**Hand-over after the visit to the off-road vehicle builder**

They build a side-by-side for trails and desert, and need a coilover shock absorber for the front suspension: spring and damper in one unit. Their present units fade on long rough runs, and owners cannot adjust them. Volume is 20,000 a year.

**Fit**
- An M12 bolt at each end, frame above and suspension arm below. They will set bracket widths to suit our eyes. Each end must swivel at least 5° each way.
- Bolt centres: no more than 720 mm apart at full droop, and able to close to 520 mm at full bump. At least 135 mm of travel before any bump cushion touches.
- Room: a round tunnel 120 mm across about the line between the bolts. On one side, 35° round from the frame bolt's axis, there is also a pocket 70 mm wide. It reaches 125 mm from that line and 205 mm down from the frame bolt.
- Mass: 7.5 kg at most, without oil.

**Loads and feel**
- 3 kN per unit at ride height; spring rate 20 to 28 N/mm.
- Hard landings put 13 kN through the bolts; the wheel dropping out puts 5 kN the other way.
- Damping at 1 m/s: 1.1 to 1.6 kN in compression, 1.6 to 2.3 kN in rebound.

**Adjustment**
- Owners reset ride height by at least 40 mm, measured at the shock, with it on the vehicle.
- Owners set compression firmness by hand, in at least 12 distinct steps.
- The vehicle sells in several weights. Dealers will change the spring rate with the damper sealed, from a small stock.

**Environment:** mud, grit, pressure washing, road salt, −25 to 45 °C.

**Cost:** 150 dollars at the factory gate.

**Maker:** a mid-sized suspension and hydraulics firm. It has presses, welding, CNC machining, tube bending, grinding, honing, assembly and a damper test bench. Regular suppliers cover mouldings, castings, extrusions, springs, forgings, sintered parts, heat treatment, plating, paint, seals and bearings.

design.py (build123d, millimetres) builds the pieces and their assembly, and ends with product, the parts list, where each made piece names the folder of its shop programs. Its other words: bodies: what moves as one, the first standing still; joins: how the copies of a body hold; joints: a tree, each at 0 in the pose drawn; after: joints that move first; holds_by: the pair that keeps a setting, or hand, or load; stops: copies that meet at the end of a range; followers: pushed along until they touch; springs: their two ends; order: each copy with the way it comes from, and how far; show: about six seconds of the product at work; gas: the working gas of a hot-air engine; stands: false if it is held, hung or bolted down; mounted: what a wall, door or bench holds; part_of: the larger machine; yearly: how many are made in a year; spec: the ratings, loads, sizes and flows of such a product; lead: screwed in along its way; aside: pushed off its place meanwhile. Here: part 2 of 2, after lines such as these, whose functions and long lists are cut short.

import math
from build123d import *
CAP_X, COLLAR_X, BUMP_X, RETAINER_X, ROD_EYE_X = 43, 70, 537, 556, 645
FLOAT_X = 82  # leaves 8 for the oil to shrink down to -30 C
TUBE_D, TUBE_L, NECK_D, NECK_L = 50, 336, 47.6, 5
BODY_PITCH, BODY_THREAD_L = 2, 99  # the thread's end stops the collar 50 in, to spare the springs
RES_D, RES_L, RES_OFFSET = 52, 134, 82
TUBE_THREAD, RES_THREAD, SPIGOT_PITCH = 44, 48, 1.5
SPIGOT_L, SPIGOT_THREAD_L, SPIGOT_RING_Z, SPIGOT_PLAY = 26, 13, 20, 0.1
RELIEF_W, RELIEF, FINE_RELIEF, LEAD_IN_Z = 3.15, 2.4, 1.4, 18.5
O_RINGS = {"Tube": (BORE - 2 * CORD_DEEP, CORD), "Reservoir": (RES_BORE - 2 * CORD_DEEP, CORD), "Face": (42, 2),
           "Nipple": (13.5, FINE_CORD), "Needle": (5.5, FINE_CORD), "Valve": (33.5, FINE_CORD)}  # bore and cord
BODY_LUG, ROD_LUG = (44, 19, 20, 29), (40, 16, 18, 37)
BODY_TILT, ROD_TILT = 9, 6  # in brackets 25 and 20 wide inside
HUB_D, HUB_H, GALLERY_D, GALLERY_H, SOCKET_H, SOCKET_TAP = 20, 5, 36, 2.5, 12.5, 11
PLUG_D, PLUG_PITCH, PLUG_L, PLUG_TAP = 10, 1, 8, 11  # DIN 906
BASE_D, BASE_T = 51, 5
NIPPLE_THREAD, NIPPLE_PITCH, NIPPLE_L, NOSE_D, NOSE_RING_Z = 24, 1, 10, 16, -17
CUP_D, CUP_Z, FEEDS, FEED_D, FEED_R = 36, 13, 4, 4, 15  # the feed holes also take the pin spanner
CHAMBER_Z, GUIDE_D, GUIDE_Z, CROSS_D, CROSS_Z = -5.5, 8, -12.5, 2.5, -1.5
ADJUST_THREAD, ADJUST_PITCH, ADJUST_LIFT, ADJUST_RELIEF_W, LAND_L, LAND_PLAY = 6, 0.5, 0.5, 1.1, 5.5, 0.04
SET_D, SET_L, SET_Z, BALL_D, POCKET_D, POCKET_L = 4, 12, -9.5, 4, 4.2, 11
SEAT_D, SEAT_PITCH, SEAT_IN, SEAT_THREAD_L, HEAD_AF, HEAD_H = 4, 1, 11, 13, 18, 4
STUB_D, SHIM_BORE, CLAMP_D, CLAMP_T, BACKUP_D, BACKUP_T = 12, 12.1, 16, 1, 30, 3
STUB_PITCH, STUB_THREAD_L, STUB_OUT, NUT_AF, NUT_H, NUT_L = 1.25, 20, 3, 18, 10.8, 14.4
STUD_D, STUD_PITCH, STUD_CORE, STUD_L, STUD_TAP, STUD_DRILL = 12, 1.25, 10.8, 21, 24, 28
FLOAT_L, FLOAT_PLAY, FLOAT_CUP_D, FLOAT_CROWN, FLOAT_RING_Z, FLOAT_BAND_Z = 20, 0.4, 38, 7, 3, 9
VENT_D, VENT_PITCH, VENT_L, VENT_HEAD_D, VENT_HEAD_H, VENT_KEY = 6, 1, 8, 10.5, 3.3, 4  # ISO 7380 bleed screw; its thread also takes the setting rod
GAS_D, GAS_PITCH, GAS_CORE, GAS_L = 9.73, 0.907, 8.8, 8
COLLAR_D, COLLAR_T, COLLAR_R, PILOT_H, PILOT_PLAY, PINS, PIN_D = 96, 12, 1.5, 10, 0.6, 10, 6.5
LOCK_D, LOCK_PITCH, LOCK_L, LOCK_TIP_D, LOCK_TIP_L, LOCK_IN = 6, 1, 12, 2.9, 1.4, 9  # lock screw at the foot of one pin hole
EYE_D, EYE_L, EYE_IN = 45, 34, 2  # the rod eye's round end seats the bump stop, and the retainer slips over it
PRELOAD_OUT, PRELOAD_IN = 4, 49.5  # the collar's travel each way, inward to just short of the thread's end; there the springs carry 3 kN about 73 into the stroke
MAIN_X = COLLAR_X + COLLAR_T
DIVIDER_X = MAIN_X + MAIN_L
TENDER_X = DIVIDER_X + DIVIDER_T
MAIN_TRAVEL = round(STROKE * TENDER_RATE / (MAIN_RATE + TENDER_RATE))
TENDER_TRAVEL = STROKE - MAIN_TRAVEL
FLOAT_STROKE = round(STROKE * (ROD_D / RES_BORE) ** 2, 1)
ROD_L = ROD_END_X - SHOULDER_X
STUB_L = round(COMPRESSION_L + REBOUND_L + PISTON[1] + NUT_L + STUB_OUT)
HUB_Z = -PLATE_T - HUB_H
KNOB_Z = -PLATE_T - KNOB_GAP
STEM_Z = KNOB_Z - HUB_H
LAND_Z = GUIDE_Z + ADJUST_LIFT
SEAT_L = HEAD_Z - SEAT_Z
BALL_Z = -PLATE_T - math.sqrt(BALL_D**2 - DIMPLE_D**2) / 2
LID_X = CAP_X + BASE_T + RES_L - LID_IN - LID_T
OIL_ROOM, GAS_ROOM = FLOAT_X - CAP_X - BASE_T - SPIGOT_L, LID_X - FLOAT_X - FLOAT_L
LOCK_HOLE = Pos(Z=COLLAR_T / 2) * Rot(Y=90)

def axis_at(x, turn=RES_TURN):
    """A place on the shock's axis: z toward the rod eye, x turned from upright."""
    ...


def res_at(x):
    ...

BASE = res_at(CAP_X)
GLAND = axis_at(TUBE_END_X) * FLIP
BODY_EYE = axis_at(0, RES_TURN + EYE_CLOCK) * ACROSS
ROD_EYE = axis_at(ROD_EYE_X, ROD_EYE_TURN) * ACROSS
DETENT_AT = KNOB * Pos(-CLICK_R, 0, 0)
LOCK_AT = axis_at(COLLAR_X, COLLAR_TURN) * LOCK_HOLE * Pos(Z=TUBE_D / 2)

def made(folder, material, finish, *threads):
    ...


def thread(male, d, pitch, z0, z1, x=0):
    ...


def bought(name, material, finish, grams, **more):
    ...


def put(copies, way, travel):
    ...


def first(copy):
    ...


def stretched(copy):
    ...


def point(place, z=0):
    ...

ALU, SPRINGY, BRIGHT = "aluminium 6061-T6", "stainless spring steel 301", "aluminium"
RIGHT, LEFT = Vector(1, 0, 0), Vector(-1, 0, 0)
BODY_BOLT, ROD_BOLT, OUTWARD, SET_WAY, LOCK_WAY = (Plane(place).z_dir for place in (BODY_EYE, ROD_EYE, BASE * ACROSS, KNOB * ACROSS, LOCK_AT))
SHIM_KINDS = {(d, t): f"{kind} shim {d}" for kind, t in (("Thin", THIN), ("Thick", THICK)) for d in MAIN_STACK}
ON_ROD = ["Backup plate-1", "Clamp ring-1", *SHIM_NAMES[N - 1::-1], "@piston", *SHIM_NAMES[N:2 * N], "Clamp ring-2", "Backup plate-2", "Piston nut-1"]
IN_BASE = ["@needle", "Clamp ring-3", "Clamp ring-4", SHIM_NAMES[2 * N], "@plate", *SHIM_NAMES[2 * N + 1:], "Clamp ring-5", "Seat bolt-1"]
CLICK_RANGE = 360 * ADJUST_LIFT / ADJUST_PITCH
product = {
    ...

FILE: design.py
    "mounted": ["Body cap-1"],  # it hangs by the balls of both eyes, on the vehicle's bolts
    "pieces": {
        "Body cap": made("body_cap", ALU, BRIGHT, thread(True, TUBE_THREAD, SPIGOT_PITCH, RELIEF_W, SPIGOT_THREAD_L), thread(False, NIPPLE_THREAD, NIPPLE_PITCH, -GALLERY_H, -SOCKET_TAP, RES_OFFSET)),

        "Body tube": made("body_tube", "structural steel S355", "zinc steel", thread(False, TUBE_THREAD, SPIGOT_PITCH, 0, SPIGOT_THREAD_L), thread(False, TUBE_THREAD, SPIGOT_PITCH, TUBE_L, TUBE_L - SPIGOT_THREAD_L)),
        "Collar": made("collar", ALU, "grey anodised", {**thread(False, LOCK_D, LOCK_PITCH, 0, 0), "from": point(LOCK_HOLE, COLLAR_D / 2 - LOCK_IN), "to": point(LOCK_HOLE, TUBE_D / 2)}),
        "Main spring": made("main_spring", "spring steel", "#3a1490 paint"),
        "Divider": made("divider", "PA6-GF30", "white plastic"),
        "Tender spring": made("tender_spring", "spring steel", "white paint"),
        "Retainer": made("retainer", "aluminium A380", "cast aluminium"),
        "Rod": made("rod", "alloy steel 42CrMo4", "chrome", thread(True, STUB_D, STUB_PITCH, -STUB_L, STUB_THREAD_L - STUB_L), thread(True, STUD_D, STUD_PITCH, ROD_L + RELIEF_W, ROD_L + STUD_L)),
        "Rod eye": made("rod_eye", ALU, BRIGHT, thread(False, STUD_D, STUD_PITCH, EYE_L, EYE_L - STUD_TAP)),
        "Eye spacer": made("eye_spacer", "alloy steel 42CrMo4", "zinc steel"),
        "Bump stop": made("bump_stop", "foam", "#b8762c plastic"),  # microcellular polyurethane
        "Seal head": made("seal_head", ALU, BRIGHT, thread(True, TUBE_THREAD, SPIGOT_PITCH, RELIEF_W, SPIGOT_THREAD_L)),
        "Top-out spacer": made("top_out_spacer", ALU, BRIGHT),
        "Top-out bumper": made("top_out_bumper", "TPU", "black plastic"),  # 95 Shore A
        "Piston": made("piston", ALU, BRIGHT),
        **{name: made(name.lower().replace(" ", "_"), "spring steel", "steel") for name in SHIM_KINDS.values()},
        "Clamp ring": made("clamp_ring", "structural steel S355", "steel"),
        "Backup plate": made("backup_plate", "structural steel S355", "steel"),
        "Reservoir base": made("reservoir_base", ALU, BRIGHT, thread(True, RES_THREAD, SPIGOT_PITCH, BASE_T + RELIEF_W, BASE_T + SPIGOT_THREAD_L),
                               thread(True, NIPPLE_THREAD, NIPPLE_PITCH, -NIPPLE_L, -GALLERY_H), thread(False, ADJUST_THREAD, ADJUST_PITCH, HUB_Z, GUIDE_Z),
                               thread(False, STUB_D, SEAT_PITCH, CUP_Z, CUP_Z - SEAT_THREAD_L)),
        "Reservoir tube": made("reservoir_tube", ALU, "black anodised", thread(False, RES_THREAD, SPIGOT_PITCH, 0, SPIGOT_THREAD_L)),
        "Valve plate": made("valve_plate", ALU, BRIGHT),
        "Seat bolt": made("seat_bolt", "cold-heading steel C10C", "steel", thread(True, STUB_D, SEAT_PITCH, -SEAT_L, SEAT_THREAD_L - SEAT_L)),
        "Adjuster needle": made("adjuster_needle", "stainless steel 303", "stainless steel", thread(True, ADJUST_THREAD, ADJUST_PITCH, STEM_Z, LAND_Z - ADJUST_RELIEF_W)),
        "Knob": made("knob", "aluminium 6063-T6", "black anodised"),
        "Detent spring": made("detent_spring", "stainless steel 304", "stainless steel"),
        "Floating piston": made("floating_piston", ALU, BRIGHT, thread(False, VENT_D, VENT_PITCH, 0, FLOAT_CROWN)),
        "End cap": made("end_cap", ALU, BRIGHT),
        "Rod bush": bought("wrapped composite bush 16 x 18 x 15", "mild steel strip with sintered bronze and PTFE lining", "tin-plated steel", 6),
        "Rod seal": bought("shock absorber rod seal 16 x 24 x 5, polyurethane u-cup, 100 bar, 3 m/s", "TPU", "blue plastic", 1.2),
        "Wiper": bought("steel-cased press-in rod wiper 16 x 22 x 3/4", "rubber NBR", "black rubber", 2),  # drawn without its case
        "Piston band": bought("split PTFE wear band 41 x 38 x 8", "PTFE", "brown plastic", 4, flexible=True),
        "Float band": bought("split PTFE wear band 45 x 42 x 8", "PTFE", "brown plastic", 4, flexible=True),
        "Piston nut": bought("nylon-insert lock nut ISO 10512 M12 x 1.25, class 8", "steel", "zinc steel", 16, threads=[thread(False, STUB_D, STUB_PITCH, 0, NUT_H)]),
        "Bleed screw": {"bought": "ISO7380 M6x8"},
        **{f"Bonded seal {part}": bought("bonded seal M6, 6.7 x 11 x 1, nitrile, 400 bar", *rest) for part, *rest in [("ring", "zinc steel", "zinc steel", 0.32), ("lip", "rubber NBR", "black", 0.02)]},
        "Lock screw": bought("set screw with brass tip M6 x 12, socket 3", "stainless steel", "stainless steel", 1.9, threads=[thread(True, LOCK_D, LOCK_PITCH, LOCK_TIP_L, LOCK_L)]),
        "Set screw": {"bought": "ISO4026 M4x12", "material": "stainless steel 304", "finish": "stainless steel"},
        "Detent ball": {"bought": "BALL 4", "material": "stainless steel 420", "finish": "stainless steel"},
        "Duct plug": bought("taper screw plug DIN906 M10x1, steel, hexagon socket 5", "mild steel S235", "zinc steel", 3.9, threads=[thread(True, PLUG_D, PLUG_PITCH, 0, -PLUG_L)]),
        "Gas valve": bought("flush needle-fill nitrogen valve R1/8, 70 bar", "stainless steel", "stainless steel", 4, threads=[thread(True, GAS_D, GAS_PITCH, 0, -GAS_L)]),
        "Wire ring": bought("round wire snap ring DIN 7993 B45, in a bore 45, wire 2.5", SPRINGY, "stainless steel", 4.8, flexible=True),
        "Retainer ring": bought("round wire snap ring DIN 7993 A45, on a shaft 45, wire 2.5", SPRINGY, "stainless steel", 5.2, flexible=True),
        "Retaining ring": bought("spiral retaining ring for a bore 26, 1.2 thick, groove 27.2 x 1.3", SPRINGY, "stainless steel", 1.6, flexible=True),
        "Small retaining ring": bought("spiral retaining ring for a bore 22, 1 thick, groove 23 x 1.1", SPRINGY, "stainless steel", 1, flexible=True),
        **{f"{name} O-ring": {"bought": f"ORING {bore}x{cord}", "material": "rubber NBR"} for name, (bore, cord) in O_RINGS.items()},
        **{f"{eye} bearing {part}": bought(f"spherical plain bearing {size}, PTFE lined", "bearing steel", finish, grams) for eye, size, grams in
           [("Body", "GEG12 12 x 26 x 15", 17), ("Rod", "GE12 12 x 22 x 10", 8)] for part, finish in [("ring", "blackened steel"), ("ball", "steel")]},
    },

    "bodies": {
        "body": ["Body cap-1"],
        "rod": ["Rod-1", "Rod eye-1", "Retainer ring-1", "Bump stop-1", "Piston-1", "Piston band-1", "Rod bearing ring-1", "Small retaining ring-1", "Small retaining ring-2", *[c for c in ON_ROD if c != "@piston"]],
        "collar": ["Collar-1"],
        "lock": ["Lock screw-1"],
        "divider": ["Divider-1"],
        "retainer": ["Retainer-1"],
        "lid": ["End cap-1", "Reservoir O-ring-3", "Gas valve-1"],
        "float": ["Floating piston-1", "Float band-1", "Reservoir O-ring-2", "Bonded seal ring-1", "Bonded seal lip-1", "Bleed screw-1"],
        "knob": ["Knob-1", "Adjuster needle-1", "Needle O-ring-1", "Set screw-1", "Detent spring-1"],
        "detent": ["Detent ball-1"],
        "body ball": ["Body bearing ball-1", "Eye spacer-1", "Eye spacer-2"],
        "rod ball": ["Rod bearing ball-1", "Eye spacer-3", "Eye spacer-4"],
    },

    "joins": [["Body bearing ring-1", "Body cap-1", "press"], ["Rod bearing ring-1", "Rod eye-1", "press"], ["Rod bush-1", "Seal head-1", "press"], ["Wiper-1", "Seal head-1", "press"],
              ["Top-out spacer-1", "Seal head-1", "press"], ["Bump stop-1", "Rod-1", "press"], ["Retaining ring-1", "Body cap-1", "snap"], ["Retaining ring-2", "Body cap-1", "snap"],
              ["Top-out bumper-1", "Top-out spacer-1", "snap"], ["Small retaining ring-1", "Rod eye-1", "snap"], ["Small retaining ring-2", "Rod eye-1", "snap"], ["Wire ring-1", "Reservoir tube-1", "snap"],
              ["Retainer ring-1", "Rod eye-1", "snap"],
              # These are screwed tight, the tubes and the rod in split clamps, and locked and sealed by thread compound
              ["Body tube-1", "Body cap-1", "glue"], ["Seal head-1", "Body tube-1", "glue"], ["Reservoir tube-1", "Reservoir base-1", "glue"],
              ["Rod eye-1", "Rod-1", "glue"], ["Reservoir base-1", "Body cap-1", "glue"], ["Seat bolt-1", "Reservoir base-1", "glue"],
              ["Set screw-1", "Knob-1", "glue"], ["Duct plug-1", "Body cap-1", "glue"], ["Gas valve-1", "End cap-1", "glue"],
              # A drop of adhesive holds the spacers until the vehicle's bolts clamp them
              ["Eye spacer-1", "Body bearing ball-1", "glue"], ["Eye spacer-2", "Body bearing ball-1", "glue"],
              ["Eye spacer-3", "Rod bearing ball-1", "glue"], ["Eye spacer-4", "Rod bearing ball-1", "glue"]],
    "joints": [
        # One stroke, which both springs share at once; past its end the bump stop squeezes by up to 25 more
        {"name": "main travel", "type": "slide", "on": "body", "moves": "divider", "at": point(axis_at(TENDER_X)), "axis": LEFT, "range": [0, MAIN_TRAVEL], "holds_by": "load"},
        {"name": "tender travel", "type": "slide", "on": "divider", "moves": "rod", "at": point(GLAND), "axis": LEFT, "range": [0, TENDER_TRAVEL], "after": {"main travel": MAIN_TRAVEL}},
        {"name": "spring seat", "type": "hinge", "on": "rod", "moves": "retainer", "at": point(axis_at(RETAINER_X)), "axis": RIGHT, "holds_by": ["Retainer-1", "Retainer ring-1"]},
        # Gas holds the end cap on its ring; it is pushed in only when the gas is let out
        {"name": "end cap", "type": "slide", "on": "body", "moves": "lid", "at": point(res_at(LID_X)), "axis": LEFT, "range": [0, GAS_ROOM], "holds_by": "load"},
        {"name": "preload", "type": "screw", "on": "body", "moves": "collar", "at": point(axis_at(COLLAR_X)), "axis": RIGHT, "pitch": BODY_PITCH,
         "range": [-360 * PRELOAD_OUT / BODY_PITCH, 360 * PRELOAD_IN / BODY_PITCH], "after": {"lock": -360}, "holds_by": ["Lock screw-1", "Body tube-1"]},
        {"name": "lock", "type": "screw", "on": "collar", "moves": "lock", "at": point(LOCK_AT), "axis": -LOCK_WAY, "pitch": LOCK_PITCH, "range": [-720, 0]},  # two turns free the collar; it can be screwed right out
        {"name": "gas", "type": "slide", "on": "body", "moves": "float", "at": point(res_at(FLOAT_X)), "axis": RIGHT, "range": [-OIL_ROOM, GAS_ROOM], "holds_by": "load"},
        {"name": "adjust", "type": "screw", "on": "body", "moves": "knob", "at": point(BASE), "axis": RIGHT, "pitch": ADJUST_PITCH, "range": [-CLICK_RANGE, CLICK_RANGE], "holds_by": ["Detent ball-1", "Body cap-1"]},
        {"name": "click", "type": "slide", "on": "knob", "moves": "detent", "at": point(DETENT_AT, BALL_Z), "axis": RIGHT, "range": [-1, 0.6]},
        {"name": "body eye", "type": "ball", "on": "body", "moves": "body ball", "at": point(BODY_EYE), "axis": BODY_BOLT, "range": [-BODY_TILT, BODY_TILT]},
        {"name": "rod eye", "type": "ball", "on": "rod", "moves": "rod ball", "at": point(ROD_EYE), "axis": ROD_BOLT, "range": [-ROD_TILT, ROD_TILT]},
    ],
    "stops": [{"joint": "main travel", "at": 0, "between": ["Backup plate-1", "Top-out bumper-1"]}, {"joint": "tender travel", "at": TENDER_TRAVEL, "between": ["Bump stop-1", "Seal head-1"]},
              {"joint": "adjust", "at": CLICK_RANGE, "between": ["Adjuster needle-1", "Seat bolt-1"]}, {"joint": "adjust", "at": -CLICK_RANGE, "between": ["Adjuster needle-1", "Reservoir base-1"]},
              {"joint": "lock", "at": 0, "between": ["Lock screw-1", "Body tube-1"]}],
    "followers": [{"joint": "click", "between": ["Detent ball-1", "Body cap-1"], "toward": 1}],
    "springs": [{"copy": "Main spring-1", "from": ["collar", point(axis_at(MAIN_X))], "to": ["divider", point(axis_at(DIVIDER_X))]},
                {"copy": "Tender spring-1", "from": ["divider", point(axis_at(TENDER_X))], "to": ["retainer", point(axis_at(RETAINER_X))]},
                {"copy": "Detent spring-1", "from": ["knob", point(DETENT_AT, KNOB_Z - POCKET_L)], "to": ["detent", point(DETENT_AT, BALL_Z - BALL_D / 2)]}],
    "order": [
        first("Body cap-1"), put("Retaining ring-2", -BODY_BOLT, 15), put(["Body bearing ring-1", "Body bearing ball-1"], BODY_BOLT, 25), put("Retaining ring-1", BODY_BOLT, 15),
        put("Eye spacer-1", BODY_BOLT, 15), put("Eye spacer-2", -BODY_BOLT, 15),
        put("Duct plug-1", -OUTWARD, 15), put("Tube O-ring-1", RIGHT, 15), put("Face O-ring-1", RIGHT, 10),
        {"group": "base", "steps": [first("Reservoir base-1"), put("Nipple O-ring-1", LEFT, 15), put("Reservoir O-ring-1", RIGHT, 10)]},
        put("@base", RIGHT, 30),
        {"group": "needle", "steps": [first("Adjuster needle-1"), put("Needle O-ring-1", RIGHT, 20)]},
        {"group": "plate", "steps": [first("Valve plate-1"), put("Valve O-ring-1", RIGHT, 10)]},
        *[put(c, RIGHT, 60) for c in IN_BASE],
        {"group": "knob", "steps": [first("Knob-1"), put("Detent spring-1", RIGHT, 15), put("Detent ball-1", RIGHT, 10)]},
        put("@knob", LEFT, 15), put("Set screw-1", SET_WAY, 20), put("Reservoir tube-1", RIGHT, 30),
        {"group": "tube", "steps": [first("Body tube-1"), {**put("Collar-1", LEFT, 55), "lead": BODY_PITCH, "at": point(axis_at(COLLAR_X))}, put("Lock screw-1", LOCK_WAY, 30)]},
        put("@tube", RIGHT, 160),
        {"group": "eye", "steps": [first("Rod eye-1"), put("Small retaining ring-2", -ROD_BOLT, 15), put(["Rod bearing ring-1", "Rod bearing ball-1"], ROD_BOLT, 25), put("Small retaining ring-1", ROD_BOLT, 15),
                                   put("Eye spacer-3", ROD_BOLT, 15), put("Eye spacer-4", -ROD_BOLT, 15)]},
        {"group": "gland", "steps": [first("Seal head-1"), *[put(c, LEFT, 35) for c in ("Rod bush-1", "Rod seal-1", "Tube O-ring-2", "Top-out spacer-1", "Top-out bumper-1")], put("Wiper-1", RIGHT, 10)]},
        {"group": "piston", "steps": [first("Piston-1"), stretched("Piston band-1")]},
        # The eye is tightened on the bare rod, and then holds it for the piston nut. A fitting sleeve leads the lips over thread and jet
        {"group": "rod", "steps": [first("Rod-1"), put("Bump stop-1", RIGHT, 65), put("@eye", RIGHT, 40), put("@gland", LEFT, 140), *[put(c, LEFT, 50) for c in ON_ROD]]},
        put("@rod", RIGHT, 130),  # into the tube full of oil
        # The floating piston is pushed into the full reservoir on a hollow setting rod until oil runs out free of air, and is shut at its depth
        {"group": "float", "steps": [first("Floating piston-1"), put("Reservoir O-ring-2", LEFT, 10), stretched("Float band-1")]},
        put("@float", RIGHT, RES_L), put(["Bonded seal ring-1", "Bonded seal lip-1"], RIGHT, RES_L), put("Bleed screw-1", RIGHT, RES_L),
        {"group": "lid", "steps": [first("End cap-1"), put("Reservoir O-ring-3", LEFT, 10), put("Gas valve-1", RIGHT, 15)]},
        put("@lid", RIGHT, 20), {**put("Wire ring-1", RIGHT, 10), "aside": {"End cap-1": list(LEFT * 5), "Reservoir O-ring-3": list(LEFT * 5), "Gas valve-1": list(LEFT * 5)}},
        # The damper is charged and tested before the springs go on over the rod eye
        put("Main spring-1", RIGHT, 600), put("Divider-1", RIGHT, 280), put("Tender spring-1", RIGHT, 280), put("Retainer-1", RIGHT, 130),
        {**put("Retainer ring-1", RIGHT, 65), "aside": {"Retainer-1": list(LEFT * 5)}},
    ],
    "show": [{"move": {"main travel": MAIN_TRAVEL, "tender travel": TENDER_TRAVEL, "gas": FLOAT_STROKE}, "seconds": 1.5}, {"move": {"main travel": 0, "tender travel": 0, "gas": 0}, "seconds": 1.5},
             {"move": {"adjust": 270, "lock": -360}, "seconds": 1}, {"move": {"preload": 720}, "seconds": 1.5}, {"move": {"lock": 0}, "seconds": 0.5}],
    "spec": {
        "size": [ROD_EYE_X + BODY_LUG[2] + ROD_LUG[2], None, None],
        "grams": 6600,
        "mates": [["End cap-1", "G1/8"]],
        "loads": [{"on": "Rod bearing ball-1", "newtons": 15000, "way": list(LEFT), "at": point(ROD_EYE)},  # bottoming
                  {"on": "Rod bearing ball-1", "newtons": 6000, "way": list(RIGHT), "at": point(ROD_EYE)},  # topping out
                  {"in": "Body tube-1", "bar": 70}, {"in": "Reservoir tube-1", "bar": 45}],  # bottoming with hot oil
        "flows": [{"of": "oil", "bar": 70, "in": point(axis_at(CAP_X + SPIGOT_L + 2)), "out": point(res_at(FLOAT_X - 1)), "open": {"adjust": -CLICK_RANGE}}],
    },
}
